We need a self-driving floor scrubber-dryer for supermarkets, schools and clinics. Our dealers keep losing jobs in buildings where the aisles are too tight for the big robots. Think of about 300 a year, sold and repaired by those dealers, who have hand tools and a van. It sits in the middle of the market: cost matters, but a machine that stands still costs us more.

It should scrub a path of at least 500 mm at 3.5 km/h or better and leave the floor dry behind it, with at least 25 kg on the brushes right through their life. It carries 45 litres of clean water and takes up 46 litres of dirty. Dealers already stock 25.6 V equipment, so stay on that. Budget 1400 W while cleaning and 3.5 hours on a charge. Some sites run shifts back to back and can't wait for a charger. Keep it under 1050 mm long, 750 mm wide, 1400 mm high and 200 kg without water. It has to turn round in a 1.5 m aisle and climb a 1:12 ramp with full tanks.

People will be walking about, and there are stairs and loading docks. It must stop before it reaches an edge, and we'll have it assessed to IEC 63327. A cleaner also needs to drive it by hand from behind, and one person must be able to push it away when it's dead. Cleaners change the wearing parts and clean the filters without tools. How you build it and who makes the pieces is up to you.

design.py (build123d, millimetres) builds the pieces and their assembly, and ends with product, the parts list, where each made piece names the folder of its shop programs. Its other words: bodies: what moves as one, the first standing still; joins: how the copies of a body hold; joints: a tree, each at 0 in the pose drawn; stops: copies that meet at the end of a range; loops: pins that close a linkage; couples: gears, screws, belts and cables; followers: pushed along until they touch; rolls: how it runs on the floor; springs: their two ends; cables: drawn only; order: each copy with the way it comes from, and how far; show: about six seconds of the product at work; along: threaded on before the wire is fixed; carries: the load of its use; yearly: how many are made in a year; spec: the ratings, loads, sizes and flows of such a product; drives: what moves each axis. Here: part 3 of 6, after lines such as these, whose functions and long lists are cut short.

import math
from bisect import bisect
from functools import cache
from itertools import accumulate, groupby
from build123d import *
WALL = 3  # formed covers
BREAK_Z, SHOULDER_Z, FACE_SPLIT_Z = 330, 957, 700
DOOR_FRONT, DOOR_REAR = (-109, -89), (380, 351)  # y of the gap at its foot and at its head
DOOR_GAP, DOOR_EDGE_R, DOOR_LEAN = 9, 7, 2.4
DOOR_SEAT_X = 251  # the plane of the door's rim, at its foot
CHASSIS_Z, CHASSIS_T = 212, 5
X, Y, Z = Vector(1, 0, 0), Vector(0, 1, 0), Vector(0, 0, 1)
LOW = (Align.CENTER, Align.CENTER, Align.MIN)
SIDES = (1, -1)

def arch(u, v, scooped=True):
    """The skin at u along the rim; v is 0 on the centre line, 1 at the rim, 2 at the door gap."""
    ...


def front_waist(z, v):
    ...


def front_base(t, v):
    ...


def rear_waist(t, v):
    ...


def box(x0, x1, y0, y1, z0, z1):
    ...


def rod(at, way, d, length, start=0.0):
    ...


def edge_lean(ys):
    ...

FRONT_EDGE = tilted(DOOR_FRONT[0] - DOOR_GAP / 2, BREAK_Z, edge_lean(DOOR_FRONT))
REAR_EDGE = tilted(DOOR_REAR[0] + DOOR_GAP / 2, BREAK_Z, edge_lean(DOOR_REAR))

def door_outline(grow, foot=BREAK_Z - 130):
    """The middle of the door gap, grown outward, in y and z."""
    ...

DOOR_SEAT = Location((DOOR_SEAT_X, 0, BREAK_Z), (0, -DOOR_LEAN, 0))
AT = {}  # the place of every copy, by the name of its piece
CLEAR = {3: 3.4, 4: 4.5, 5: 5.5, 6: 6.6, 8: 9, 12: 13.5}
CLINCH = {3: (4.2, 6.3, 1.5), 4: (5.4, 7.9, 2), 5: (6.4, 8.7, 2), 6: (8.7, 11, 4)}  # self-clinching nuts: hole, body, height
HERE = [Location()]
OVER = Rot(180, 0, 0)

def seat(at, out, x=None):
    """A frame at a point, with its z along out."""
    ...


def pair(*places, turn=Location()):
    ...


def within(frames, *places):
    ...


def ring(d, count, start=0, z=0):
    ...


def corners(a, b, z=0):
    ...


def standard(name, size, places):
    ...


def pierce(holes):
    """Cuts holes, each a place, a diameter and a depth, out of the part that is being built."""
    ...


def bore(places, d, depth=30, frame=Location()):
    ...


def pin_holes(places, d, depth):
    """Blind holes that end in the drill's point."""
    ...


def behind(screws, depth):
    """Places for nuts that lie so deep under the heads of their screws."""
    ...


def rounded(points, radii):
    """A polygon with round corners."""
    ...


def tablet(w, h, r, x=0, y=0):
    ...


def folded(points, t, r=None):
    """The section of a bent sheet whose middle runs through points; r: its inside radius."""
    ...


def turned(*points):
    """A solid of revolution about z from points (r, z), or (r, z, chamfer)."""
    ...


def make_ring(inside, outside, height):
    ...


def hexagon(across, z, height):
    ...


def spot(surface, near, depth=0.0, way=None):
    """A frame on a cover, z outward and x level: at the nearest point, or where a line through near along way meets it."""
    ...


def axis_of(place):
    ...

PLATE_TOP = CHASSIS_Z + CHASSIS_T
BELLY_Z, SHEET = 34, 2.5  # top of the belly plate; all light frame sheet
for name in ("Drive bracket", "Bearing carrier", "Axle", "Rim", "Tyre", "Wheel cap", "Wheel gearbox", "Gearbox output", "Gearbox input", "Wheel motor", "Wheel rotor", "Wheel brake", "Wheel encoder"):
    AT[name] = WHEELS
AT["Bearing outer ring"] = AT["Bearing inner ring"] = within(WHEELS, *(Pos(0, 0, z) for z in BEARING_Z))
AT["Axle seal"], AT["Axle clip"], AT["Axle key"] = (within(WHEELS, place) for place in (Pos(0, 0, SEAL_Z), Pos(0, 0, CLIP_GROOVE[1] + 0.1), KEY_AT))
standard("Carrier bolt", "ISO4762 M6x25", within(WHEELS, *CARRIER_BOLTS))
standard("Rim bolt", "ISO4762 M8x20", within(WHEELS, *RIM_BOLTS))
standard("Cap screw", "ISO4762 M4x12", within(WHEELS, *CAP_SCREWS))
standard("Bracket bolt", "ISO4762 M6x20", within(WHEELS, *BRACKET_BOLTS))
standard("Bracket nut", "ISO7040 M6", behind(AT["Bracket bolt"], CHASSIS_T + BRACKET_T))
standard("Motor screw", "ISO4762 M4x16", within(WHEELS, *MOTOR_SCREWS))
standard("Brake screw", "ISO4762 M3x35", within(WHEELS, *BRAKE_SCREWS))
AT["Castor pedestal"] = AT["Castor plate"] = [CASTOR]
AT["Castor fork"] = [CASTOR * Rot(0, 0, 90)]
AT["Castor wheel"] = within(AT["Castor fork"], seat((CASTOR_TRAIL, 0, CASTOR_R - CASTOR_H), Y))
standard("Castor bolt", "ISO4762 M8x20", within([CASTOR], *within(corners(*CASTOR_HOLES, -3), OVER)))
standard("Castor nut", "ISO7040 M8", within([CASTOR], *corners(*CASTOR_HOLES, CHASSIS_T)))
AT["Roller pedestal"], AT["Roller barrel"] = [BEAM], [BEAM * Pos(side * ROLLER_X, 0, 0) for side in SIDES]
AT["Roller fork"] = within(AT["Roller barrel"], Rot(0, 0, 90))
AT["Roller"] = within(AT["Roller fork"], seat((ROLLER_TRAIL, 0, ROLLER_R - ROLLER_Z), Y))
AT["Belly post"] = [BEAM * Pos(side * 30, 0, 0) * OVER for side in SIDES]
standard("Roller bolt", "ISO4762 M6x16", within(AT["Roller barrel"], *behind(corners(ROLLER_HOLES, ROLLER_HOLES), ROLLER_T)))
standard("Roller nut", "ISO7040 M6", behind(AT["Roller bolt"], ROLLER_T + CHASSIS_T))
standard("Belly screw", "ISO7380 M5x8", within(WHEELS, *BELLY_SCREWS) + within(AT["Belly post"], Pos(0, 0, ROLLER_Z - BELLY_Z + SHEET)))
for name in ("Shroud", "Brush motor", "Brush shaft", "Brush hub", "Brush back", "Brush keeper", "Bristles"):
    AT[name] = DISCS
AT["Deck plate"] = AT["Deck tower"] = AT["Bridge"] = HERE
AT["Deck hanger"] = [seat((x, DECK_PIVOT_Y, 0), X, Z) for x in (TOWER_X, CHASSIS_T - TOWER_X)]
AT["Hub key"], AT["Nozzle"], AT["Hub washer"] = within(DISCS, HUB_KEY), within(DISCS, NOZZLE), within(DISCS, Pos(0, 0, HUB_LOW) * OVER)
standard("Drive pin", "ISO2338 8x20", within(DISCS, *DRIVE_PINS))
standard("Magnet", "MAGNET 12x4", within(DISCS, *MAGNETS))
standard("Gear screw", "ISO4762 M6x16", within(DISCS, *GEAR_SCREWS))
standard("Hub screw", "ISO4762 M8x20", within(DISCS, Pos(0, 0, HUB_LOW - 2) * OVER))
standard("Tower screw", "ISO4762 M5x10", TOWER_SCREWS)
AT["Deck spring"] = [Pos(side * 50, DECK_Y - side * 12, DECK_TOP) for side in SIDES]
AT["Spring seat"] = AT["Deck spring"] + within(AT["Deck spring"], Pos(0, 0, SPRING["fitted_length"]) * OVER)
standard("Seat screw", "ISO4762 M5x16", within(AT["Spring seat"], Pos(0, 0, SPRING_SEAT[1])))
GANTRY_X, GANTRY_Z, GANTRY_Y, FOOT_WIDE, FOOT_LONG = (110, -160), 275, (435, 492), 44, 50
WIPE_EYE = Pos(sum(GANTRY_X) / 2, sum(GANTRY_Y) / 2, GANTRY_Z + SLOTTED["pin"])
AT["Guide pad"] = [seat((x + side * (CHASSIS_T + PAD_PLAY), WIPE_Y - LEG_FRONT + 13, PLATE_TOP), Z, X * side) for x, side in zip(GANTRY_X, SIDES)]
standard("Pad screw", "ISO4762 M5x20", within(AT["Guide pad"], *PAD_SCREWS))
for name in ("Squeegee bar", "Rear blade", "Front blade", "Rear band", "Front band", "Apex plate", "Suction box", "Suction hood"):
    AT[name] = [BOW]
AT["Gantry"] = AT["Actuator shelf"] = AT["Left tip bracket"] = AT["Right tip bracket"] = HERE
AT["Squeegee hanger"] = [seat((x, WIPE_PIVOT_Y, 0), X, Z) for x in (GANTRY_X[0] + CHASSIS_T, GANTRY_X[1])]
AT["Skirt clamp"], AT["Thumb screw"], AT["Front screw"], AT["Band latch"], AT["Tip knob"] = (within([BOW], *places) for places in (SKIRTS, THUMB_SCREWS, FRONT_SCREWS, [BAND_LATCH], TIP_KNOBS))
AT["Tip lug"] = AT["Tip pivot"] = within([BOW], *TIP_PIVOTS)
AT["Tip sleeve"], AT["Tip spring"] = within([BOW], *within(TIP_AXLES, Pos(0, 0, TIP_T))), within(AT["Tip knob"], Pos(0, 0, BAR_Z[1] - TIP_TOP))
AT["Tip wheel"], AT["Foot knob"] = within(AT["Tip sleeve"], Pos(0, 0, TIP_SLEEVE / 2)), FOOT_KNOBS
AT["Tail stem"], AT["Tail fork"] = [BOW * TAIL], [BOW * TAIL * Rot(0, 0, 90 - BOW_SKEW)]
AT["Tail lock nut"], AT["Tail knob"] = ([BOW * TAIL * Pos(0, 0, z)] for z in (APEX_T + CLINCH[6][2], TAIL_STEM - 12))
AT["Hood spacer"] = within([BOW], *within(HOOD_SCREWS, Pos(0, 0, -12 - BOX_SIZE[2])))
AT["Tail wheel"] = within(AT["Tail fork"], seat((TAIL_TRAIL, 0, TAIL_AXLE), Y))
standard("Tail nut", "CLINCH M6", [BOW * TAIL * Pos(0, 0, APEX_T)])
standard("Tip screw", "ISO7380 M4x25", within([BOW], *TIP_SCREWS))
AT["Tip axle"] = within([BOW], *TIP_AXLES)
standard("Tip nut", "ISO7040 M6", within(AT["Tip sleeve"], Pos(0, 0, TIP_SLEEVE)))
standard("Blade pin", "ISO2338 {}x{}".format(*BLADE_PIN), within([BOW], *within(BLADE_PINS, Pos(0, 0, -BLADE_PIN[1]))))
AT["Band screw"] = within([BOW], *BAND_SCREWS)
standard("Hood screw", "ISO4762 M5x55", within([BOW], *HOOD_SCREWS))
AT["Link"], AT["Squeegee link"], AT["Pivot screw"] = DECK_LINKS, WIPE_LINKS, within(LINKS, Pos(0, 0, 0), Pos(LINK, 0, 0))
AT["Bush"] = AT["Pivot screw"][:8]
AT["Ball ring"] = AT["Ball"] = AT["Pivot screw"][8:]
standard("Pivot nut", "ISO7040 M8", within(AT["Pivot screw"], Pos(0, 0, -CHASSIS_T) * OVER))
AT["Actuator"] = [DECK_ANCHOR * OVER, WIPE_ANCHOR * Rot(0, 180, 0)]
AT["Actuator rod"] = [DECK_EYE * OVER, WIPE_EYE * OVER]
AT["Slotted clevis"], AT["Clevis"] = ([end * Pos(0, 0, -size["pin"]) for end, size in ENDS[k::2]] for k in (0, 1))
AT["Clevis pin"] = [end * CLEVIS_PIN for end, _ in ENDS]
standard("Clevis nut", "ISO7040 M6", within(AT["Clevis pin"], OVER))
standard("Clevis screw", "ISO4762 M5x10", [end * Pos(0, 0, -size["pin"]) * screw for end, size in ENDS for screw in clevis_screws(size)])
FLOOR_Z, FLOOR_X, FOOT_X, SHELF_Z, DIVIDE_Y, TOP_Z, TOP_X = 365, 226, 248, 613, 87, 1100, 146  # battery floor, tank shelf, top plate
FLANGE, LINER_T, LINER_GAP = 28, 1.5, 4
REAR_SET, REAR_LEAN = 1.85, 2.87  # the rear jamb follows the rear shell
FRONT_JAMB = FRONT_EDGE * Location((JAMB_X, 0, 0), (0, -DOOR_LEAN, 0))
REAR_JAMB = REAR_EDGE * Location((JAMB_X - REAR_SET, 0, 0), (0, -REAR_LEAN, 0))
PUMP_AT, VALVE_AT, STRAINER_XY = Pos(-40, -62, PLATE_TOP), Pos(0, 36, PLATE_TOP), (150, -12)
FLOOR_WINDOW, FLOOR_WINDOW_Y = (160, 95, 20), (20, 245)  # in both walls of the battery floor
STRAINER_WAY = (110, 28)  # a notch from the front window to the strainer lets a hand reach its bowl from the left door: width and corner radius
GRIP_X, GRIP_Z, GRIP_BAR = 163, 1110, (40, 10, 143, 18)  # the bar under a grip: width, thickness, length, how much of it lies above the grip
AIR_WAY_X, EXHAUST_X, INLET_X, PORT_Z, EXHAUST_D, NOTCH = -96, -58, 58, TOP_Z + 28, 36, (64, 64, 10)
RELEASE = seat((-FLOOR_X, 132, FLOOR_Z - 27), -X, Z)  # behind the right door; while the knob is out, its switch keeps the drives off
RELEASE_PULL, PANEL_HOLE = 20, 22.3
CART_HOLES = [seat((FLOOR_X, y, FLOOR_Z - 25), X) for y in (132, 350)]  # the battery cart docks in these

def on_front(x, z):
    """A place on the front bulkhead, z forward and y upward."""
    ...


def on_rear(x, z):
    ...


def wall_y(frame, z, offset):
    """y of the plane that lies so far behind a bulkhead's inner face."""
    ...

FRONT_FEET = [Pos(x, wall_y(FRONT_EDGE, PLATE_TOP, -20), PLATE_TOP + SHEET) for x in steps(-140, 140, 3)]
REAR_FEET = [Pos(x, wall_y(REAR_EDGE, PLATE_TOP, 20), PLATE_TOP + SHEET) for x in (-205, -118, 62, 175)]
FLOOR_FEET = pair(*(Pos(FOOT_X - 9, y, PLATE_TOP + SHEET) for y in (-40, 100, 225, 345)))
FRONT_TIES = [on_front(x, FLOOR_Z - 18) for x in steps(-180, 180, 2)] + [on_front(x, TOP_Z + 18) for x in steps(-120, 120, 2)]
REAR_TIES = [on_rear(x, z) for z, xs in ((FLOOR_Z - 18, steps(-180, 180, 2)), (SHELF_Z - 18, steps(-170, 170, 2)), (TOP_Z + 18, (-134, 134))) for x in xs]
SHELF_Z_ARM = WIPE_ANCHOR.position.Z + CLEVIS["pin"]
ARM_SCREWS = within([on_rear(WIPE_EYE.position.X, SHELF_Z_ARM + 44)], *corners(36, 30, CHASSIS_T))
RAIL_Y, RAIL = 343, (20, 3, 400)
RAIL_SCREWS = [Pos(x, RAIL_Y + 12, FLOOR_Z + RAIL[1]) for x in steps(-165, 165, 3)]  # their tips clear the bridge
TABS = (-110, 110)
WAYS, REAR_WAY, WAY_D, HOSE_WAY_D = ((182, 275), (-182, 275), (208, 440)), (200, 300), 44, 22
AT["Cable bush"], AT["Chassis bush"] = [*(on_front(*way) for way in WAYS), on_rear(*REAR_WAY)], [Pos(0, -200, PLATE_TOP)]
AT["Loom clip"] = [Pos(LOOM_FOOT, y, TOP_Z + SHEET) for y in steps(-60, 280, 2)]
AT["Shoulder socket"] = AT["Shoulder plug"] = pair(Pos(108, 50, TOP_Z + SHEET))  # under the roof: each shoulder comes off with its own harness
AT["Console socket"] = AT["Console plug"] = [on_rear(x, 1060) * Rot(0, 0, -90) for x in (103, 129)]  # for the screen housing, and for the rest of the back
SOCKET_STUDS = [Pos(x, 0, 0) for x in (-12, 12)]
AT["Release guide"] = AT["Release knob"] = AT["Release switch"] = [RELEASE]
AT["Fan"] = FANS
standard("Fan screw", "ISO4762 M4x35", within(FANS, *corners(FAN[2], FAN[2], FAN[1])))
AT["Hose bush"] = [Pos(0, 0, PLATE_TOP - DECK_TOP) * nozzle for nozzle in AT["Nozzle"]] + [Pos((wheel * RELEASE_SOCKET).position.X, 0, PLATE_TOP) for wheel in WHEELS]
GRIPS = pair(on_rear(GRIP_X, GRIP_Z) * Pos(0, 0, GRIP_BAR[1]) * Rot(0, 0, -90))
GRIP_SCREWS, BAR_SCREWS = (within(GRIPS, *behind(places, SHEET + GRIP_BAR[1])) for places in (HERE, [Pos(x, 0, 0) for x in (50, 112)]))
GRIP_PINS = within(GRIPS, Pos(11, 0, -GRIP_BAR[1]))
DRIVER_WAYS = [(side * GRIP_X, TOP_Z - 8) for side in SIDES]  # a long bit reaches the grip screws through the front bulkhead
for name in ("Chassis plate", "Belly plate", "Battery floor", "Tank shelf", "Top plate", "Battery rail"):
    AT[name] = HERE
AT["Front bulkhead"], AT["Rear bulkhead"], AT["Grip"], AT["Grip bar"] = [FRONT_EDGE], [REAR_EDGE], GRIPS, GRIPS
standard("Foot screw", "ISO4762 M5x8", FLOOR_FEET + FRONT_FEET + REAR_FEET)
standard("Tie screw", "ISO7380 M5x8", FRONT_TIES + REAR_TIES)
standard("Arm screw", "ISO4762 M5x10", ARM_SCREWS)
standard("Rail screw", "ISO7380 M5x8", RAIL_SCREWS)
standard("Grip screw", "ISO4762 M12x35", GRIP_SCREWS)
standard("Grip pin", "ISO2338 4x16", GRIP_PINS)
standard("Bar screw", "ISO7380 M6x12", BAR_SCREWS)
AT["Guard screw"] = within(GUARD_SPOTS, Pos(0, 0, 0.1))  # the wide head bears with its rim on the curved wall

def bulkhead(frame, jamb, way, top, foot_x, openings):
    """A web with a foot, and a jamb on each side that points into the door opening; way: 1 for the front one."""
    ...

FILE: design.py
def make_front_bulkhead():
    ways = [(150, 150, 25, 0, 850)] + [(WAY_D, WAY_D, WAY_D / 2, x, z) for x, z in WAYS] + [(24, 24, 12, x, z) for x, z in DRIVER_WAYS]
    with BuildPart() as part:
        add(bulkhead(FRONT_EDGE, FRONT_JAMB, 1, TOP_Z + 32, 160, ways))
        bore(TANK_SCREWS[:4], CLEAR[6], 9, FRONT_EDGE)
        bore(FRONT_FEET + FRONT_TIES, CLEAR[5], 9, FRONT_EDGE)
        clinch_holes("Front bulkhead")
    return part.part


def make_rear_bulkhead():
    ways = [(200, 110, 25, 0, 840), (WAY_D, WAY_D, WAY_D / 2, *REAR_WAY), *((*NOTCH, x, PORT_Z) for x in (EXHAUST_X, INLET_X)), (FAN_CASE[1] + 4, 60, 6, TURBINE_X - FAN_CASE[1] / 2, TURBINE_Z)]
    ways += [(50, 140, 8, x - side * 3, PLATE_TOP - 8) for x, side in zip(GANTRY_X, SIDES)]
    with BuildPart() as part:
        add(bulkhead(REAR_EDGE, REAR_JAMB, -1, GRIP_Z + 22, 222, ways))
        for places, d in ((REAR_FEET + REAR_TIES, 5), (TANK_SCREWS[4:] + BAR_SCREWS, 6), (GRIP_SCREWS, 12)):
            bore(places, CLEAR[d], 9, REAR_EDGE)
        bore([COOLING_PORT], EXHAUST_D, SHEET, REAR_EDGE)
        bore(within(AT["Console socket"], *SOCKET_STUDS), 6.4, SHEET, REAR_EDGE)
        bore(AT["Door switch"], DOOR_SWITCH[0], SHEET + 0.1, REAR_EDGE)
        clinch_holes("Rear bulkhead")
    return part.part


def span(z, rise):
    """The middle of a sheet at z from bulkhead to bulkhead, with a flange on each, in y and z."""
    return [(wall_y(frame, level, way * SHEET / 2), level) for frame, way, levels in ((FRONT_EDGE, 1, (z + rise, z)), (REAR_EDGE, -1, (z, z + rise))) for level in levels]


def make_battery_floor():
    z, x, foot = FLOOR_Z - SHEET / 2, FLOOR_X - SHEET / 2, PLATE_TOP + SHEET / 2
    ends = span(z, -FLANGE)
    with BuildPart() as part:
        extrude(Plane.YZ * folded(ends, SHEET), FLOOR_X - 2 * SHEET - 2, both=True)
        extrude(Plane.XZ.offset(-ends[1][0] - 7) * folded([(-FOOT_X, foot), (-x, foot), (-x, z), (x, z), (x, foot), (FOOT_X, foot)], SHEET), ends[2][0] - ends[1][0] - 14, dir=Y)
        for y in FLOOR_WINDOW_Y:
            extrude(Plane.YZ * tablet(*FLOOR_WINDOW, y, (FLOOR_Z + PLATE_TOP) / 2), FOOT_X, both=True, mode=Mode.SUBTRACT)
        add([box(x - 15.1, x + 15.1, DIVIDE_Y - SHEET / 2 - 0.15, DIVIDE_Y + SHEET / 2 + 0.15, z - 5, z + 5) for x in TABS], mode=Mode.SUBTRACT)
        reach, y0, y1, *_ = SPOUTS[0]
        extrude(Plane.XY.offset(z - 5) * tablet(2 * TANK_R + reach + 12, y1 - y0 + 6, 4, TANK_R - TANK_X - reach / 2, (y0 + y1) / 2 - 2), 10, dir=Z, mode=Mode.SUBTRACT)  # the solution tank's sump
        wide, r = STRAINER_WAY
        extrude(Plane.XY.offset(FLOOR_Z) * tablet(2 * (FLOOR_X - STRAINER_XY[0] + r), wide, r, FLOOR_X, FLOOR_WINDOW_Y[0] + (wide - FLOOR_WINDOW[0]) / 2), (FLOOR_Z - PLATE_TOP) / 2, dir=-Z, mode=Mode.SUBTRACT)
        bore(FLOOR_FEET, CLEAR[5], 5)
        bore(CART_HOLES, 12, 5)
        bore([RELEASE], PANEL_HOLE, 5)
        clinch_holes("Battery floor")
    return part.part

def make_tank_shelf():
    z = SHELF_Z - SHEET / 2
    with BuildPart() as part:
        extrude(Plane.YZ * folded([(DIVIDE_Y, FLOOR_Z), (DIVIDE_Y, z), *span(z, -FLANGE)[2:]], SHEET), TANK_X + 3, both=True)
        add([box(x - 15, x + 15, DIVIDE_Y - SHEET / 2, DIVIDE_Y + SHEET / 2, FLOOR_Z - 8, FLOOR_Z) for x in TABS])
        for x in (-95, 95):
            extrude(Plane.XZ * tablet(130, 150, 25, x, (FLOOR_Z + SHELF_Z) / 2), 2 * DIVIDE_Y, dir=Y, mode=Mode.SUBTRACT)
        clinch_holes("Tank shelf")
    return part.part


def make_top_plate():
    with BuildPart() as part:
        extrude(Plane.YZ * folded(span(TOP_Z + SHEET / 2, FLANGE), SHEET), TOP_X, both=True)
        openings = [(NECKS[:1], NECK_D[0] + 2 * NECK_ROOT[0]), (LEVELS[:1], 36)]
        for places, d in openings + [(AT["Loom clip"] + within(AT["Shoulder socket"], *SOCKET_STUDS), 6.4)]:
            bore([Pos(place.position.X, place.position.Y, TOP_Z + SHEET) for place in places], d, SHEET)
        extrude(Plane.XY.offset(TOP_Z) * tablet(2 * (DOME_X + DOME_ROOT + 1), 400, 12, 0, DIVIDE_Y + 200), 2 * FLANGE, dir=Z, mode=Mode.SUBTRACT)  # the recovery tank's dome
        clinch_holes("Top plate")
    return part.part


def make_battery_rail():
    leg, t, long = RAIL
    with BuildPart() as part:
        with BuildSketch(Plane.YZ):
            with Locations((RAIL_Y, FLOOR_Z)):
                Polygon((0, 0), (leg, 0), (leg, t), (t, t), (t, leg), (0, leg), align=None)
        extrude(amount=long / 2, both=True)
        bore(RAIL_SCREWS, CLEAR[5])
    return part.part


def make_actuator_shelf():
    z, t = SHELF_Z_ARM + CHASSIS_T / 2, CHASSIS_T
    with BuildPart() as part:
        extrude(Plane.YZ.offset(WIPE_EYE.position.X) * folded([(GANTRY_Y[1], z), *((wall_y(REAR_EDGE, level, SHEET + t / 2), level) for level in (z, z + 70))], t), 30, both=True)
        bore(ARM_SCREWS, CLEAR[5])
        bore(AT["Clevis screw"][6:], 5)
    return part.part


GRIP_D, GRIP_R, GRIP_ANGLE, GRIP_RUN, GRIP_CHAMFER = 35, 54, 73, (122, 64), 0.5
GRIP_DOME, GRIP_SPIGOT = 15, (10, 12)


def grip_path():
    """From the bulkhead along z, then down along x."""
    with BuildLine(Plane.XZ) as path:
        straight = Line((0, 0), (0, GRIP_RUN[0]))
        bend = JernArc(straight @ 1, straight % 1, GRIP_R, -GRIP_ANGLE)
        Line(bend @ 1, bend @ 1 + (bend % 1) * GRIP_RUN[1])
    return path.wire()


GRIP_END = seat(grip_path() @ 1, grip_path() % 1)
AT["Grip cap"] = within(GRIPS, GRIP_END)


@cache
def make_grip_cap():
    r, (d, long) = GRIP_D / 2 - GRIP_CHAMFER, GRIP_SPIGOT
    with BuildPart() as part:
        add(turned((0, 1 - long), (d / 2 + 0.02, 1 - long, 0.5), (d / 2 + 0.02, 0), (r, 0), (r, GRIP_DOME), (0, GRIP_DOME)))
        fillet(part.faces().sort_by(Axis.Z)[-1].edges(), GRIP_DOME - 1)
    return part.part


@cache
def make_grip():
    with BuildPart() as part:
        sweep(tablet(GRIP_D, GRIP_D, GRIP_D / 2), grip_path())
        chamfer(part.faces().filter_by(GeomType.PLANE).edges(), GRIP_CHAMFER)
        bore(GRIP_SCREWS[:1], 12, 32 + GRIP_BAR[1], GRIPS[0])
        pin_holes([GRIPS[0].inverse() * GRIP_PINS[0] * OVER], 4.1, GRIP_BAR[1] + 7.3)
        pin_holes([GRIP_END], *GRIP_SPIGOT)
    return part.part


@cache
def make_grip_bar():
    """Spreads the grip's moment over the bulkhead."""
    wide, t, long, above = GRIP_BAR
    with BuildPart() as part:
        add(box(-above, long - above, -wide / 2, wide / 2, -t, 0))
        bore(GRIP_SCREWS[:1], CLEAR[12], frame=GRIPS[0])
        bore(within(GRIP_PINS[:1], OVER), 4, frame=GRIPS[0])
        bore(BAR_SCREWS[:2], 6, frame=GRIPS[0])
    return part.part


# ---------------------------------------------------------------- cleats and blocks that hold the covers
CLEAT_T, CLEAT_WIDE, CLEAT_FOOT, CLEAT_RISE, CLEAT_LEG = 1.5, 24, 26, 14.3, 17
CLEATS = {"Cleat": (13.5, (385, 890), (400, 890)), "Shoulder cleat": (11, (984,), (984,))}
CLEAT_SCREW = Pos(-18, 0, CLEAT_T)
BLOCK, BLOCK_HOLE, GLUE = (22, 24, 15), 14, 0.04
FLOAT_HOLE = {4: 7.5, 5: 9}


def gap_to(surface, place):
    """How far a place lies from the inside of a cover."""
    inner = spot(surface, place.position, WALL)
    return (inner.position - place.position).dot(axis_of(inner))


def cleat_place(jamb, way, z, angle):
    place = jamb * seat((0, -3 * way, z - BREAK_Z), X, -Y * way)
    for _ in range(4):
        leg = place * Pos(0, 0, CLEAT_RISE) * Rot(0, angle, 0)
        gaps = [gap_to(arch, leg * Pos(x, side * CLEAT_WIDE / 2, CLEAT_T / 2)) for x in (1, CLEAT_LEG) for side in SIDES]
        slope = axis_of(spot(arch, leg.position)).dot(Plane(place).x_dir)
        twist = (min(gaps[1::2]) - min(gaps[::2])) / slope / CLEAT_WIDE
        place = place * Pos((min(gaps) - GLUE) / slope, 0, 0) * Rot(0, 0, math.degrees(twist))
    return place


for name, (angle, *heights) in CLEATS.items():
    AT[name] = [c for jamb, way, levels in zip((FRONT_JAMB, REAR_JAMB), SIDES, heights) for z in levels for c in pair(cleat_place(jamb, way, z, angle))]
CLEAT_SCREWS = sorted(within(AT["Cleat"] + AT["Shoulder cleat"], CLEAT_SCREW), key=lambda place: place.position.Y > 0)
AT["Cleat screw"] = CLEAT_SCREWS


def block_place(surface, near, hangs):
    at = spot(surface, (*near, CHASSIS_Z - 7 if hangs else PLATE_TOP + 7), WALL)
    place = seat((at.position.X, at.position.Y, CHASSIS_Z if hangs else PLATE_TOP), -Z if hangs else Z, Vector(axis_of(at).X, axis_of(at).Y))
    return place * Pos(min(gap_to(surface, place * Pos(0, side * BLOCK[1] / 2, z)) for side in SIDES for z in (1, BLOCK[2])) - GLUE, 0, 0)


AT["Block"] = [b for surface, spots in ((front_base, ((66, -243), (238, -128))), (front_waist, ((282, -50), (285, -18))), (rear_waist, ((284, 60), (276, 285)))) for near in spots for b in pair(block_place(surface, near, surface is front_base))]
AT["Block screw"] = within(AT["Block"], Pos(-BLOCK_HOLE, 0, BLOCK[2]))


@cache
def cleat(name):
    end = Vector(0, CLEAT_RISE) + Vector(CLEAT_LEG, 0).rotate(Axis.Z, -CLEATS[name][0])
    with BuildPart() as part:
        extrude(Plane.XZ * folded([(-CLEAT_FOOT, CLEAT_T / 2), (0, CLEAT_T / 2), (0, CLEAT_RISE), end], CLEAT_T), CLEAT_WIDE / 2, both=True)
        bore([CLEAT_SCREW], FLOAT_HOLE[4])
    return part.part


def make_cleat():
    return cleat("Cleat")


def make_shoulder_cleat():
    return cleat("Shoulder cleat")


@cache
def make_block():
    with BuildPart() as part:
        Box(*BLOCK, align=(Align.MAX, Align.CENTER, Align.MIN))
        bore([Pos(-BLOCK_HOLE, 0, BLOCK[2])], FLOAT_HOLE[5])
    return part.part


# ---------------------------------------------------------------- doors
HINGE_OUT, HINGE_Z, LEAF, KNUCKLE, HINGE_PIN, LEAF_FOOT = 19, (485, 800), 23.5, 8, 4, (24, 3.6)  # leaves, liner and latch bolt
HINGE_DEEP = HINGE_OUT + 0.1 + LINER_T  # from the axis to the back of the liner
HINGE = DOOR_SEAT * Pos(HINGE_OUT, DOOR_FRONT[0], 0) * Rot(edge_lean(DOOR_FRONT), 0, 0)
HINGES = [HINGE * Pos(0, 0, z - BREAK_Z) for z in HINGE_Z]
LEAF_HOLES = [(14, z) for z in (-5.5, 5.5)]
JAMB_SCREWS = [seat((LEAF_FOOT[1] - HINGE_DEEP - LINER_GAP, y, z), X) for y, z in LEAF_HOLES]
LINER_SCREWS = [seat((-HINGE_DEEP - LEAF_FOOT[1], y, z), -X) for y, z in LEAF_HOLES]
LATCH_AT, LATCH_SIZE, LATCH_TOP, LATCH_SLANT, LATCH_THROW = seat((0, 264.5, 500), X, Y), (83, 43, 9), 26, 4.8, 22
LATCH_SCREWS = [Pos(0, y, -0.1) for y in (-30, 30)]
LATCH_REACH, LATCH_RAMP = 77, (8.5, 9)  # the bolt's ramp is longer than its catch behind the jamb, so a push shuts the door
BUMPER = (12, 8)
BUMPER_Z = (BUMPER[1] - LINER_GAP - REAR_SET) / (math.tan(math.radians(REAR_LEAN)) - math.tan(math.radians(DOOR_LEAN))) + 4
AT["Left door"], AT["Right door"], AT["Door liner"] = [DOOR_SEAT], [Location((-DOOR_SEAT_X, 0, BREAK_Z), (0, DOOR_LEAN, 0))], pair(DOOR_SEAT * seat((-0.1 - LINER_T / 2, 0, 0), X, Y), turn=OVER)
AT["Jamb leaf"], AT["Door leaf"] = (pair(*(hinge * Pos(0, 0, way * side * (LEAF / 2 + 0.1)) for hinge, side in zip(HINGES, SIDES)), turn=OVER) for way in (-1, 1))
AT["Latch case"] = AT["Latch slide"] = pair(DOOR_SEAT * LATCH_AT)
PIN_LONG, HINGE_BAR = 60, (6, HINGE_Z[1] - HINGE_Z[0] - 2 * LEAF - 0.8)  # each pin runs on into the bar between the two hinges
BAR_ENDS, BAR_HOLE = [OVER, Pos(0, 0, HINGE_BAR[1])], 15
AT["Hinge bar"] = pair(HINGES[0] * Pos(0, 0, LEAF + 0.4))
standard("Hinge pin", f"ISO2338 {HINGE_PIN}x{PIN_LONG}", pair(HINGES[0] * Pos(0, 0, PIN_LONG - LEAF) * OVER, HINGES[1] * Pos(0, 0, LEAF - PIN_LONG)))
standard("Jamb screw", "ISO10642 M4x10", within(AT["Jamb leaf"], *JAMB_SCREWS))
standard("Liner screw", "ISO10642 M4x8", within(AT["Door leaf"], *LINER_SCREWS))
standard("Latch screw", "ISO7380 M4x8", within(AT["Latch case"], *LATCH_SCREWS))
standard("Liner nut", "CLINCH M4", behind(AT["Liner screw"], LEAF_FOOT[1] + LINER_T))
DOOR_SWITCH = (12, 28)  # it senses the shut door's liner across 3.6 of air
AT["Door switch"] = pair(REAR_JAMB * seat((0, -19, 210), X, Y))
standard("Bumper", "FOOT 12x8", pair(REAR_JAMB * seat((0, -20, BUMPER_Z), -X, Y)))


def latch_outline(play):
    return tablet(LATCH_SIZE[0] - 2 * play, LATCH_SIZE[1] - 2 * play, LATCH_SIZE[2] - play)


@cache
def make_door_liner():
    y, z = LATCH_AT.position.Y, LATCH_AT.position.Z
    with BuildPart() as part:
        with BuildSketch(Plane.XY.offset(-LINER_T / 2)):
            add(Pos(0, -BREAK_Z) * door_outline(-DOOR_GAP / 2 - 0.6))
            add(tablet(900, 400, 0, 0, -194), mode=Mode.SUBTRACT)
            add(rounded([(-45, 50), (315, 50), (303, z - 60), (y - 70, z - 60), (y - 70, z + 60), (297, z + 60), (292, 675), (-35, 675)], [25, 25, 20, 12, 12, 20, 40, 25]), mode=Mode.SUBTRACT)
            add([Pos(y + shift, z) * latch_outline(0) for shift in (0, -60)], mode=Mode.SUBTRACT)  # the latch slides in from the front
        extrude(amount=LINER_T)
        bore(AT["Liner nut"][:4], CLINCH[4][0], 3, AT["Door liner"][0] * Pos(0, 0, -0.1))
        bore(AT["Latch screw"][:2], CLEAR[4], 3, AT["Door liner"][0])
    return part.part


def leaf_section(deep):
    wide, thick = LEAF_FOOT
    with BuildSketch() as sketch:
        add(rounded([(0, -1.5), (0, 1.5), (thick - deep, 1.5), (thick - deep, wide), (-deep, wide), (-deep, -1.5)], [0, 0, 1, 0, 0, 1]))
        Circle(KNUCKLE / 2)
    return sketch.face()


def leaf(deep, screws, pin):
    with BuildPart() as part:
        extrude(leaf_section(deep), LEAF / 2, both=True)
        Hole(pin / 2)
        bore(screws, CLEAR[4], LEAF_FOOT[1])
        add([place * Solid.make_cone(0, 4.5, 4.5, Plane((0, 0, -4.5))) for place in screws], mode=Mode.SUBTRACT)
    return part.part


@cache
def make_hinge_bar():
    d, long = HINGE_BAR
    with BuildPart() as part:
        Cylinder(d / 2, long, align=LOW)
        pin_holes(BAR_ENDS, HINGE_PIN, BAR_HOLE)
    return part.part


@cache
def make_jamb_leaf():
    return leaf(HINGE_DEEP + LINER_GAP, JAMB_SCREWS, HINGE_PIN)


@cache
def make_door_leaf():
    return leaf(HINGE_DEEP + LEAF_FOOT[1], LINER_SCREWS, HINGE_PIN + 0.1)


def above_latch(sunk):
    return Pos(0, 0, LATCH_TOP - sunk) * Rot(0, LATCH_SLANT, 0) * box(-60, 60, -40, 40, 0, 30)


@cache
def make_latch_case():
    back = -0.1 - LINER_T
    with BuildPart() as part:
        extrude(Pos(0, 0, -24) * latch_outline(0.3), 60, dir=Z)
        extrude(Pos(0, 0, back) * tablet(40, 72, 6), 8, dir=-Z)
        extrude(Pos(0, 0, 12) * latch_outline(2.3), 30, dir=Z, mode=Mode.SUBTRACT)
        add([above_latch(0), box(14 - LATCH_THROW, 26, -6.2, 6.2, -16, 13), box(-32, 50, -8.2, 8.2, -20.7, -14.2)], mode=Mode.SUBTRACT)
        bore(LATCH_SCREWS, 4, 10)
    return part.part


@cache
def make_latch_slide():
    heel, low = LATCH_REACH - LATCH_RAMP[0], -15 - LATCH_RAMP[1]
    with BuildPart() as part:
        extrude(Pos(11.5, 0, 12.2) * tablet(54, 37.6, 7), 30, dir=Z)
        add(above_latch(-1), mode=Mode.SUBTRACT)
        add(box(14, 26, -6, 6, -16, 13))
        extrude(Plane.XZ * rounded([(-8, -20.5), (heel - 2, -20.5), (heel - 2, low), (heel, low), (LATCH_REACH, -15), (LATCH_REACH, -14.4), (-8, -14.4)], 0), 8, both=True)
    return part.part


@cache
def make_clinch(d, shank, body, high):
    return turned((d / 2, -0.9), (shank / 2, -0.9), (shank / 2, 0), (body / 2, 0), (body / 2, high), (d / 2, high))


@cache
def make_pin(d, length):
    return turned((0, 0), (d / 2, 0, d / 10), (d / 2, length, d / 10), (0, length))


@cache
def make_door_switch():
    r, long = DOOR_SWITCH[0] / 2, DOOR_SWITCH[1]
    return turned((0, 4), (r + 2, 4, 1), (r + 2, 0), (r, 0), (r, -SHEET), (r + 0.4, -SHEET), (r - 0.5, -SHEET - 4), (r - 0.5, -long, 1), (0, -long))


@cache
def make_bumper():
    return turned((0, 0), (BUMPER[0] / 2, 0), (BUMPER[0] / 2 - 1, -BUMPER[1]), (0, -BUMPER[1]))


# ---------------------------------------------------------------- tanks, battery and water
# The solution tank holds 45 l, the recovery tank 48 l. Its probe stops the turbine at 44 l, 85 under the ceiling of a dome; the ball only backs the probe up.
# Dirty water leaves the basket at the dome's front, away from the air port at its rear, which lies behind a splash wall and a mesh.
TANK_X, TANK_WALLS, TANK_R, TANK_GAP = 202, (5, 7), 25, 8  # here and below: the solution tank, then the recovery tank, which bears 0.1 bar of vacuum
FLUTES, FLUTE_R, FLUTE_EDGE, FLUTE_DEEP = (-105, 105), 40, 8, 8
DOME_X, DOME_Z, DOME_ROOT, DOME_EDGE = 110, 1172, 10, 18
PROP_Z, PROP_D, PROP_EDGE = ((570, 790), (775, 965)), (40, 60), 16  # two hollow props join each tank's wide faces, against the water's head and the vacuum; their waist and their mouths
TANK_TOPS, SHOULDER_TOP = (TOP_Z - 18, DOME_Z), TOP_Z - TANK_GAP
NECK_D, MOUTHS, NECK_TOP, NECK_ROOT, PROBES = (70, 130), (50, 110), DOME_Z + 29, (6, 8), (700, 500)  # a hand passes the wide mouth to basket and float screen
BOSS_HOLE, BARB = 14, 1.25
PROBE_HOLE, PROBE_NECK, PROBE_SEAL = 20, 14, (26, 2.5, 12)  # each probe is pushed into a grommet: its flange, the flange's height, and its depth in the tank
NECKS, LEVELS = ([Pos(*at, top) for at, top in zip(spots, TANK_TOPS)] for spots in (((65, -8), (0, 236)), ((-70, -8), (-70, 122))))
TANK_SCREWS = [face(x, z) for face, levels in ((on_front, (520, 1020)), (on_rear, (690, 960))) for z in levels for x in (-152, 152)]
PORT_D, PORT_BARB, PORT_INSIDE = 38, 24, (140, 32)  # straight fittings, spun into the dome's rear wall before the tank goes in; how far each reaches in
BEAD, BEAD_LEAD, COLLAR_SLIT, PRONGS = 0.6, 4, (1, 24), (6, 12, 12)  # a snap bead's height and lead-in; width and end of the slits in a screen's collar; count, width and depth of the gaps between the air port's prongs
INLET, AIR_PORT = (on_rear(x, PORT_Z) * Pos(0, 0, -SHEET - TANK_GAP) for x in (INLET_X, EXHAUST_X))
FLOAT_R, FLOAT_Y, FLOAT_WALL, FLOAT_IN, SPLASH = 31, (18, 34), 2, 72, 40  # the head over the ball: its levels above the port, and how far it lies in; the wall's depth under the port
SPLASH_END = 6  # under the duct the wall ends blunt, at its full thickness
FLOAT = seat((0, FLOAT_Y[0] + 5, -FLOAT_IN), Y, X)
TRAY_Z, TRAY_HIGH, TRAY_R, TRAY_DRAFT, TRAY_EDGE, SEAL_WIDE = DOME_Z + 5, 21, (58, 86), 2, 6, 9
TRAY_DRAIN, TRAY_DRAIN_D = seat((30, 52, TRAY_Z), -Z, -X), 18
# The turbine lies across the rear bay, away from the necks: its inlet points to the right, its horn down. It draws cooling air from the battery bay, through a hose and the bulkhead.
TURBINE_X, TURBINE_Z, TURBINE_OUT, TURBINE_PCD, HORN_LONG, HORN_TILT, HOSE_BEND, HOSE_LEG = 60, 652, 68, 120, 96, 8, 40, 70
FAN_CASE, VAC_MOTOR, EYE_TUBE = (145, 75), (90, 95), 26  # diameter and length: 170 together
TURBINE_FOOT = on_rear(TURBINE_X, TURBINE_Z)
TURBINE = TURBINE_FOOT * seat((0, 0, TURBINE_OUT), -X, Z)
TURBINE_SCREWS = ring(TURBINE_PCD, 3, 0, SHEET)
MOUNT_SCREWS = within([TURBINE_FOOT], *(Pos(-x, y, SHEET) for x in (17, 33) for y in (-98, 62)))
HORN_END = Rot(0, 0, -HORN_TILT) * seat(((FAN_CASE[0] - EXHAUST_D) / 2 - 2, -HORN_LONG, -EXHAUST_D / 2 - 2), -Y, Z)
SILENCER_SIZE, COOLING_INLET = (66, 140), seat((0, -VAC_MOTOR[0] / 2 - 22, VAC_MOTOR[1] - 20), -Y)
COOLING_PORT = on_rear(TURBINE_X + COOLING_INLET.position.Z, 440)
# Each tank drains from the level of its floor, through a hose with a shut-off at its end, which hangs in a clip behind the right door and reaches the ground.
DRAIN_D, DRAIN_OUT, DRAIN_HOSE, DRAIN_Y, DRAIN_END_Z = (22, 28), 22, (25, 32), (-8, 44), 830
SPOUT_ROOT, ELBOW_REACH = 4, 18
SPOUTS = [(8, 20, DIVIDE_Y - 3, FLOOR_Z - 9, FLOOR_Z + 45, 7), (54, 204, 268, SHELF_Z, SHELF_Z + 54, 9)]  # reach, ends in y and in z, radius
DRAINS = [seat((-TANK_X - SPOUTS[0][0], 60, FLOOR_Z + 13), -X, -Y), Pos(-TANK_X - 24, NECKS[1].position.Y, SHELF_Z) * OVER]
RUNNER = (388, 25, 3)
BATTERY = (-206, 186, 92, 342, FLOOR_Z + RUNNER[2], FLOOR_Z + RUNNER[2] + 240)  # it slides out onto a cart, or is charged in place behind the left door
BATTERY_FOOT = 7
BATTERY_KNOBS = [Pos(205, y, FLOOR_Z + BATTERY_FOOT) for y in (130, 304)]
PLUG = seat((BATTERY[1], 215, FLOOR_Z + 75), X, -Y)
CHARGE_SOCKET, SIGNAL_SOCKET = PLUG * Pos(0, -65, 0), PLUG * Pos(60, -65, 0)
AT["Solution tank"] = AT["Recovery tank"] = AT["Battery"] = HERE
AT["Tank boss"] = within(TANK_SCREWS, Pos(0, 0, -SHEET - TANK_GAP))
AT["Long level sensor"], AT["Level sensor"] = ([place] for place in LEVELS)
AT["Probe seal"] = LEVELS
AT["Filler cap"], AT["Recovery cap"] = ([Pos(neck.position.X, neck.position.Y, NECK_TOP)] for neck in NECKS)
AT["Filler seal"], AT["Recovery seal"] = ([Pos(neck.position.X, neck.position.Y, TRAY_Z)] for neck in NECKS)
AT["Spill tray"], AT["Tray drain"] = [Pos(0, 0, TRAY_Z)], [TRAY_DRAIN]
AT["Turbine"] = AT["Turbine mount"] = [TURBINE]
AT["Silencer"], AT["Cooling port"] = [TURBINE * HORN_END], [COOLING_PORT]
AT["Inlet elbow"] = [INLET * Pos(0, 0, PORT_BARB)]
AT["Air elbow"] = [AIR_PORT * Pos(0, 0, PORT_BARB), TURBINE * Pos(0, 0, -FAN_CASE[1] - EYE_TUBE) * OVER, COOLING_PORT * Pos(0, 0, TURBINE_OUT - HOSE_BEND) * Rot(0, 0, 180)]
AT["Hose clip"] = within(AT["Inlet elbow"] + AT["Air elbow"] + AT["Silencer"], Pos(0, 0, -13) * Rot(0, 0, -90))
AT["Air port"] = AT["Float seat"] = [AIR_PORT]
AT["Suction port"], AT["Debris basket"], AT["Float cage"] = [INLET], [INLET * Pos(0, 0, 15 - PORT_INSIDE[0])], [AIR_PORT * FLOAT]
AT["Drain elbow"], AT["Drain outlet"], AT["Strainer"] = DRAINS[:1], DRAINS[1:], [Pos(*STRAINER_XY, FLOOR_Z)]
AT["Drain valve"], AT["Drain clip"] = [Pos(-TANK_X - DRAIN_OUT, y, DRAIN_END_Z) for y in DRAIN_Y], [seat((-TANK_X, y, DRAIN_END_Z + 56), -X, Z) for y in DRAIN_Y]
AT["Battery runner"] = [Pos(sum(BATTERY[:2]) / 2, knob.position.Y, FLOOR_Z) for knob in BATTERY_KNOBS]
AT["Battery knob"], AT["Battery plug"], AT["Signal plug"], AT["Pump"], AT["Valve"] = BATTERY_KNOBS, [PLUG], [SIGNAL_SOCKET], [PUMP_AT], [VALVE_AT]
standard("Tank screw", "ISO7380 M6x16", TANK_SCREWS)
standard("Turbine screw", "ISO4762 M6x12", within([TURBINE], *TURBINE_SCREWS))
standard("Mount screw", "ISO4762 M5x8", MOUNT_SCREWS)
TANK_PORTS = {  # place, diameter
    "Solution tank": [(place, BOSS_HOLE) for place in AT["Tank boss"][:4]] + [(AT["Filler cap"][0], MOUTHS[0]), (LEVELS[0], PROBE_HOLE), (AT["Strainer"][0] * OVER, 20), (DRAINS[0], DRAIN_D[0])],
    "Recovery tank": [(place, BOSS_HOLE) for place in AT["Tank boss"][4:]] + [(AT["Recovery cap"][0], MOUTHS[1]), (LEVELS[1], PROBE_HOLE), (AIR_PORT, PORT_D), (INLET, PORT_D), (DRAINS[1], DRAIN_D[1])]}


def spout(k, inset):
    """A sump at the tank's foot; the recovery tank's carries its floor out past the battery."""
    reach, y0, y1, z0, z1, r = SPOUTS[k]
    with BuildPart() as part:
        add(box(inset - TANK_X - reach, 2 * TANK_R - TANK_X - inset, y0 + inset, y1 - inset, z0 + inset, z1 - inset))
        fillet(part.edges(), r - inset)
    return part.part


def tank_side(k, inset, top):
    """One face lies along the bulkhead, the other on the divide."""
    frame, way, low = ((FRONT_EDGE, 1, FLOOR_Z), (REAR_EDGE, -1, SHELF_Z))[k]
    levels = (low + inset, top - inset)
    return Plane.YZ * rounded([(wall_y(frame, z, way * (TANK_GAP + inset)), z) for z in levels] + [(DIVIDE_Y - way * (3 + inset), z) for z in levels[::-1]], 0)


def prop_faces(part, k, inset):
    """Sinks the props through the tank that is being built; their halves meet at the mould's parting."""
    waist_y, (waist_r, mouth_r) = NECKS[k].position.Y, (d / 2 + inset for d in PROP_D)
    reach = abs(waist_y - DIVIDE_Y)
    add([seat((0, waist_y, z), Y) * turned((0, -reach), (mouth_r, -reach), (waist_r, 0), (mouth_r, reach), (0, reach)) for z in PROP_Z[k]], mode=Mode.SUBTRACT)
    fillet([edge for edge in part.edges(Select.NEW) if edge.is_closed and abs(edge.center().Y - waist_y) > 10], PROP_EDGE - inset)


def solution_shape(inset):
    with BuildPart() as part:
        extrude(tank_side(0, inset, TANK_TOPS[0]), TANK_X - inset, both=True)
        fillet(part.edges(), TANK_R - inset)
        for x in FLUTES:
            d, sunk = 2 * (FLUTE_R + inset), FLUTE_R - FLUTE_DEEP
            add([FRONT_EDGE * rod((x, TANK_GAP - sunk, 0), Z, d, 900), rod((x, DIVIDE_Y - 3 + sunk, BREAK_Z), Z, d, 900)], mode=Mode.SUBTRACT)
        flutes = part.faces().filter_by(GeomType.CYLINDER).filter_by(lambda face: abs(face.radius - FLUTE_R - inset) < 0.01)
        fillet([edge for face in flutes for edge in face.edges()], FLUTE_EDGE - inset)
        prop_faces(part, 0, inset)
    return part.part


def recovery_shape(inset):
    half = [(TANK_X - inset, SHELF_Z + inset), (TANK_X - inset, SHOULDER_TOP - inset), (DOME_X - inset, SHOULDER_TOP - inset), (DOME_X - inset, DOME_Z - inset)]
    radii = [TANK_R - inset, TANK_R - inset, DOME_ROOT + inset, TANK_R - inset]
    with BuildPart() as part:
        extrude(Plane.XZ * rounded(half + [(-x, z) for x, z in half[::-1]], radii + radii[::-1]), 400, dir=Y)
        extrude(tank_side(1, inset, DOME_Z + 50), TANK_X + 10, both=True, mode=Mode.INTERSECT)
        fillet([edge for face in part.faces().sort_by(Axis.Y)[::len(part.faces()) - 1] for edge in face.edges()], DOME_EDGE - inset)
        prop_faces(part, 1, inset)
    return part.part


def tank_body(k, inset):
    neck, root = NECKS[k], NECK_ROOT[k]
    with BuildPart() as part:
        add((solution_shape, recovery_shape)[k](inset))
        add(neck * rod((0, 0, -10), Z, NECK_D[k] - 2 * inset, NECK_TOP - TANK_TOPS[k] + 10 - inset))
        fillet(part.edges().filter_by(GeomType.CIRCLE).sort_by(lambda edge: (edge.arc_center - neck.position).length)[0], root + inset)
        fillet(part.faces().sort_by(Axis.Z)[-1].edges(), root - inset)
        add(spout(k, inset))
        fillet([edge for edge in part.edges(Select.NEW) if edge.bounding_box().max.Z > SPOUTS[k][3] + inset + 1], SPOUT_ROOT + inset)
    return part.part


def tank(name, k):
    with BuildPart() as part:
        add(tank_body(k, 0))
        add(tank_body(k, TANK_WALLS[k]), mode=Mode.SUBTRACT)
        pierce([(place * Pos(0, 0, 1), d, TANK_WALLS[k] + 3) for place, d in TANK_PORTS[name]])
    return part.part


def make_solution_tank():
    return tank("Solution tank", 0)


def make_recovery_tank():
    return tank("Recovery tank", 1)


@cache
def make_tank_boss():
    return turned((3, TANK_GAP), (12, TANK_GAP), (12, 0), (BOSS_HOLE / 2, 0), (BOSS_HOLE / 2, -12, 0.5), (0, -12), (0, -9), (3, -9))


def make_tank_cap(d, vent):
    r = d / 2 - 0.8  # it is stretched over the neck
    return turned((vent / 2, 0), (r, 0), (r, -16), (r + 5, -16), (r + 5, 4, 2), (12, 4), (12, 10, 2), (vent / 2, 10))


def make_level_sensor(k):
    long, r, (_, high, deep) = PROBES[k], PROBE_NECK / 2, PROBE_SEAL
    return turned((0, -long), (5, -long), (5, -deep - 8), (r, -deep - 2), (r, high), (16, high), (16, 22, 2), (0, 22))


@cache
def make_probe_seal():
    (flange, high, deep), inside, outside = PROBE_SEAL, PROBE_NECK / 2 - 0.4, PROBE_HOLE / 2 + 0.4  # it is squeezed between probe and hole
    return turned((inside, high, 0.5), (flange / 2, high), (flange / 2, 0), (outside, 0), (outside, -deep, 1), (inside, -deep))


def beaded(r, end=15):
    """The end of a fitting inside the tank; a screen snaps over its bead, and pulls off over its back of 45 degrees."""
    return [(r, BEAD_LEAD + BEAD - end), (r + BEAD, BEAD_LEAD - end), (r, -end)]


def lip(r, end=15):
    """What catches behind a bead, with 0.2 of play."""
    return [(r + BEAD + 0.1, BEAD_LEAD + 0.1 - end), (r + 0.05, BEAD_LEAD + BEAD + 0.15 - end)]

def screen(r, outside, long, slots):
    slit, root = COLLAR_SLIT
    with BuildPart() as part:
        add(turned((r + 0.05, -5.5), (r + 2.5, -5.5), (r + 2.5, -16), (outside, -26), (outside, -long, 2), (0, -long), (0, 3 - long), (outside - 2, 3 - long), (outside - 2, -27), (r + 0.7, -17), *lip(r)))
        add([place * box(outside - 4, outside + 1, -4, 4, 10 - long, -root - 4) for place in ring(0, slots)], mode=Mode.SUBTRACT)
        add([place * box(r - 1, outside + 1, -slit / 2, slit / 2, -root, 0) for place in ring(0, slots)], mode=Mode.SUBTRACT)
    return part.part


def make_tank_port(inside):
    r, wall = PORT_D / 2, TANK_WALLS[1]
    return turned((r - 4, PORT_BARB), (EXHAUST_D / 2, PORT_BARB, 1), (EXHAUST_D / 2, 4), (r + 5, 4), (r + 5, 0), (r, 0), (r, -wall), (r - 1.5, -wall), *beaded(r - 1.5, inside), (r - 4, -inside))


def make_air_port():
    """Its bead stands on prongs, which spring in through the float seat's closed bore."""
    (count, wide, deep), inside = PRONGS, PORT_INSIDE[1]
    with BuildPart() as part:
        add(make_tank_port(inside))
        add([place * box(0, PORT_D, -wide / 2, wide / 2, -inside, deep - inside) for place in ring(0, count)], mode=Mode.SUBTRACT)
    return part.part


def make_float_seat():
    """Snaps on the air port, and draws from high in the dome through the ball's seat; a wall shields it from the basket."""
    (low, top), t, r, catch = FLOAT_Y, FLOAT_WALL, PORT_D / 2 - 1.5, BEAD_LEAD + 0.1 - PORT_INSIDE[1]
    front, back, mouth = FLOAT_R - 3 - FLOAT_IN, catch + 11, -TANK_WALLS[1] - 2
    with BuildPart() as part:
        add([rod((0, -SPLASH, -FLOAT_IN), Y, 2 * FLOAT_R, top + SPLASH), box(-24, 24, low, top, -FLOAT_IN, back), box(-24, 24, -r - 4, top, front, back), rod((0, 0, back), Z, 2 * r + 7, mouth - back)])
        add([rod((0, -SPLASH, -FLOAT_IN), Y, 2 * (FLOAT_R - t), low + SPLASH), box(0, FLOAT_R, -SPLASH, low, -FLOAT_IN, front)], mode=Mode.SUBTRACT)
        add(box(SPLASH_END, FLOAT_R, -SPLASH, -r - 4, front, back), mode=Mode.SUBTRACT)
        add([rod((0, low + t, -FLOAT_IN), Y, 2 * (FLOAT_R - t), top - low - 2 * t), box(t - 24, 24 - t, low + t, top - t, -FLOAT_IN, catch), box(t - 24, 24 - t, t - r - 4, top - t, front + 3, catch)], mode=Mode.SUBTRACT)
        add(FLOAT * turned((0, -5), (23, -5), *beaded(23), (0, -15)))
        add(FLOAT * turned((0, 0), (17, 0), (17, -4), (21, -8), (21, -15), (0, -15)), mode=Mode.SUBTRACT)
        add(turned((0, mouth), (r + 0.65, mouth), (r + 0.05, mouth - 1), *lip(r, PORT_INSIDE[1])[::-1], (0, catch)), mode=Mode.SUBTRACT)
    return part.part


def make_float_cage():
    with BuildPart() as part:
        add(screen(23, 26, 110, 8))
        with Locations((0, 0, -88)):
            Sphere(20)
    return part.part


def make_debris_basket():
    return screen(PORT_D / 2 - 1.5, 26, 86, 12)


def tray_body(inset, high=TRAY_HIGH):
    a, b = (Vector(neck.position.X, neck.position.Y) for neck in NECKS)
    along, lean = (b - a).normalized(), math.degrees(math.asin((TRAY_R[1] - TRAY_R[0]) / (b - a).length))

    def rim(z):
        ends = [[centre + (along * (r - inset + TRAY_DRAFT * z / TRAY_HIGH)).rotate(Axis.Z, angle) + Z * z for angle in angles]
                for centre, r, angles in zip((a, b), TRAY_R, ((90 + lean, 180, 270 - lean), (-90 - lean, 0, 90 + lean)))]
        return Face(Wire([edge for end, other in (ends, ends[::-1]) for edge in (Edge.make_three_point_arc(*end), Edge.make_line(end[2], other[0]))]))

    with BuildPart() as part:
        loft([rim(inset), rim(high)], ruled=True)
        fillet(part.faces().sort_by(Axis.Z)[0].edges(), TRAY_EDGE - inset)
    return part.part


TRAY_HOLES = [(Pos(place.position.X, place.position.Y, WALL + 1), d, WALL + 2) for place, d in zip([*NECKS, TRAY_DRAIN], [*(d + 8 for d in NECK_D), TRAY_DRAIN_D])]


def make_spill_tray():
    with BuildPart() as part:
        add(tray_body(0))
        add(tray_body(WALL, TRAY_HIGH + 1), mode=Mode.SUBTRACT)
        pierce(TRAY_HOLES)
    return part.part


def make_neck_seal(d):
    r = d / 2  # it is stretched over the neck, and pinches the tray's floor
    return turned((r - 0.4, WALL + 4), (r + SEAL_WIDE, WALL + 4, 2), (r + SEAL_WIDE, WALL - 0.2), (r + 4, WALL - 0.2), (r + 4, 0.2), (r + SEAL_WIDE, 0.2), (r + SEAL_WIDE, -2.5), (r + 3.5, -2.5), (r - 0.4, WALL))


def make_turbine():
    (case, long), (motor, tail), r = FAN_CASE, VAC_MOTOR, EXHAUST_D / 2
    with BuildPart() as part:
        add(turned((0, -long - EYE_TUBE), (r, -long - EYE_TUBE, 1), (r, -long), (case / 2, -long, 8), (case / 2, 0, 2), (motor / 2, 0), (motor / 2, tail, 3), (0, tail)))
        add([HORN_END * rod((0, 0, 0), -Z, EXHAUST_D, HORN_LONG), COOLING_INLET * rod((0, 0, 0), -Z, EXHAUST_D, 30)])
        add(turned((0, -long - EYE_TUBE), (r - 2, -long - EYE_TUBE), (r - 2, 3 - long), (case / 2 - 9, 3 - long), (case / 2 - 9, -12), (0, -12)), mode=Mode.SUBTRACT)  # the fans' room
        add([HORN_END * rod((0, 0, 0), -Z, EXHAUST_D - 4, HORN_LONG), COOLING_INLET * rod((0, 0, 0), -Z, EXHAUST_D - 4, 40)], mode=Mode.SUBTRACT)
        add([place * box(-4, 1, -6, 6, 10, 28) for place in ring(motor, 10)], mode=Mode.SUBTRACT)  # the cooling air leaves here
        bore(TURBINE_SCREWS, 6, SHEET + 11)
    return part.part


def make_turbine_mount():
    foot, ys = SHEET / 2 - TURBINE_OUT, [(TURBINE.inverse() * screw).position.Y for screw in MOUNT_SCREWS]
    low, top, reach = min(ys) - 10, max(ys) + 10, TURBINE_PCD / 2 + 10
    with BuildPart() as part:
        extrude(Plane.XZ * folded([(reach, SHEET / 2), (foot, SHEET / 2), (foot, 42)], SHEET), 2 * TURBINE_PCD, both=True)
        extrude(rounded([(-TURBINE_OUT, low), (10, low), (reach, -44), (reach, 22), (0, top), (-TURBINE_OUT, top)], [0, 12, 20, 20, 20, 0]), 50, dir=Z, mode=Mode.INTERSECT)
        bore([Pos(0, 0, SHEET)], VAC_MOTOR[0] + 2, SHEET)
        extrude(tablet(EXHAUST_D + 4, 40, 4, 0, COOLING_INLET.position.Y + 18), SHEET, dir=Z, mode=Mode.SUBTRACT)  # it passes over the cooling inlet
        bore(TURBINE_SCREWS, CLEAR[6], SHEET)
        bore(MOUNT_SCREWS, CLEAR[5], SHEET, TURBINE)
    return part.part


ELBOW_END = seat((0, -HOSE_LEG, HOSE_BEND), -Y)


@cache
def make_hose_elbow():
    """Over a spigot's end, and round a quarter turn."""
    with BuildPart() as part:
        with BuildLine(Plane.YZ) as path:
            FilletPolyline((0, -20), (0, HOSE_BEND), (-HOSE_LEG, HOSE_BEND), radius=HOSE_BEND)
        with BuildSketch(Plane.XY.offset(-20)):
            Circle(EXHAUST_D / 2 + 3)
            Circle(EXHAUST_D / 2 - 0.4, mode=Mode.SUBTRACT)  # it is stretched over the spigot
        sweep(path=path.wire())
    return part.part


def make_silencer():
    """Its cuff is clipped on the horn; the exhaust leaves through foam and slots, at walking pace."""
    (d, long), r = SILENCER_SIZE, EXHAUST_D / 2
    with BuildPart() as part:
        add(turned((r - 0.4, -20), (r + 3, -20), (r + 3, 4), (d / 2, 4, 3), (d / 2, long, 3), (0, long), (0, long - 3), (r - 0.4, long - 3)))
        add([place * box(0, d, -3, 3, 40, long - 12) for place in ring(0, 8)], mode=Mode.SUBTRACT)
    return part.part


def make_cooling_port():
    r, end = EXHAUST_D / 2, TURBINE_OUT - HOSE_BEND
    return turned((r - 2, end), (r, end, 1), (r, 3), (r + 5, 3), (r + 5, 0), (r, 0), (r, -SHEET), (r + 0.6, -SHEET), (r - 0.5, -SHEET - 3), (r - 2, -SHEET - 3))


@cache
def make_hose_clip():
    r = EXHAUST_D / 2 + 2.7  # drawn tight
    with BuildPart() as part:
        add([make_ring(2 * r, 2 * r + 1.4, 9), box(-7, 7, r + 0.2, r + 9, 0, 9), seat((7, r + 5, 4.5), X) * hexagon(7, 0, 6)])
    return part.part


def make_elbow(d, reach, wall):
    """A drain fitting: it sits in a hole of its own diameter, flush inside, and its barb points along x."""
    r = d / 2
    with BuildPart() as part:
        add([turned((0, reach + r), (r, reach + r), (r, 4), (r + 4, 4), (r + 4, 0), (r, 0), (r, -wall), (0, -wall)), rod((0, 0, reach), X, d - 2, BARB * d)])
        add([rod((0, 0, -wall), Z, d - 4, wall + reach + r - 3), rod((0, 0, reach), X, d - 6, BARB * d)], mode=Mode.SUBTRACT)
    return part.part


def make_drain_outlet():
    r, end, wall = DRAIN_D[1] / 2, BARB * DRAIN_D[1], TANK_WALLS[1]
    return turned((r - 3, -wall), (r, -wall), (r, 0), (r + 4, 0), (r + 4, 4), (r - 1, 4), (r - 1, end, 1), (r - 3, end))


@cache
def make_drain_valve():
    return turned((13, 0), (18, 0, 1), (18, 66), (20, 66), (20, 90, 2), (0, 90), (0, 86), (13, 86))


@cache
def make_drain_clip():
    with BuildPart() as part:
        add([rod((0, 0, 0), Z, 18, 3), seat((-10, 0, DRAIN_OUT), X) * make_ring(36.1, 42, 20)])
        add(box(-11, 11, -17.4, 17.4, DRAIN_OUT, 2 * DRAIN_OUT), mode=Mode.SUBTRACT)
    return part.part


def make_strainer():
    return turned((4, 12), (10, 12, 0.5), (10, 0), (24, 0), (24, -22), (21, -22), (21, -62, 6), (5, -62), (5, -76), (3, -76), (3, -56), (18, -56), (18, -8), (4, -8))


PUMP_SCREWS, VALVE_SCREWS = corners(70, 72, 3), [Pos(0, y, 3) for y in (-21, 21)]


def make_pump():
    with BuildPart() as part:
        extrude(tablet(84, 86, 6), 3, dir=Z)
        add([box(-25, 25, -20, 20, 3, 14), rod((-62, 0, 36), X, 58, 104), rod((42, 0, 36), X, 66, 44), rod((86, 14, 36), X, 10, 14), rod((56, 0, 28), Y, 10, 46)])
        add([rod((70, 14, 36), X, 6, 30), rod((56, 10, 28), Y, 6, 36)], mode=Mode.SUBTRACT)
        bore(PUMP_SCREWS, CLEAR[4])
    return part.part


def make_valve():
    with BuildPart() as part:
        extrude(tablet(56, 54, 6), 3, dir=Z)
        add([box(-28, 28, -15, 15, 3, 40), rod((0, 0, 40), Z, 28, 38), rod((16, 0, 28), -Y, 10, 29), *(rod((x, 0, 28), Y, 10, 29) for x in (-16, 16))])
        add([rod((-20, 0, 28), X, 6, 40), rod((16, 0, 28), -Y, 6, 29), *(rod((x, 0, 28), Y, 6, 29) for x in (-16, 16))], mode=Mode.SUBTRACT)
        bore(VALVE_SCREWS, CLEAR[4])
    return part.part
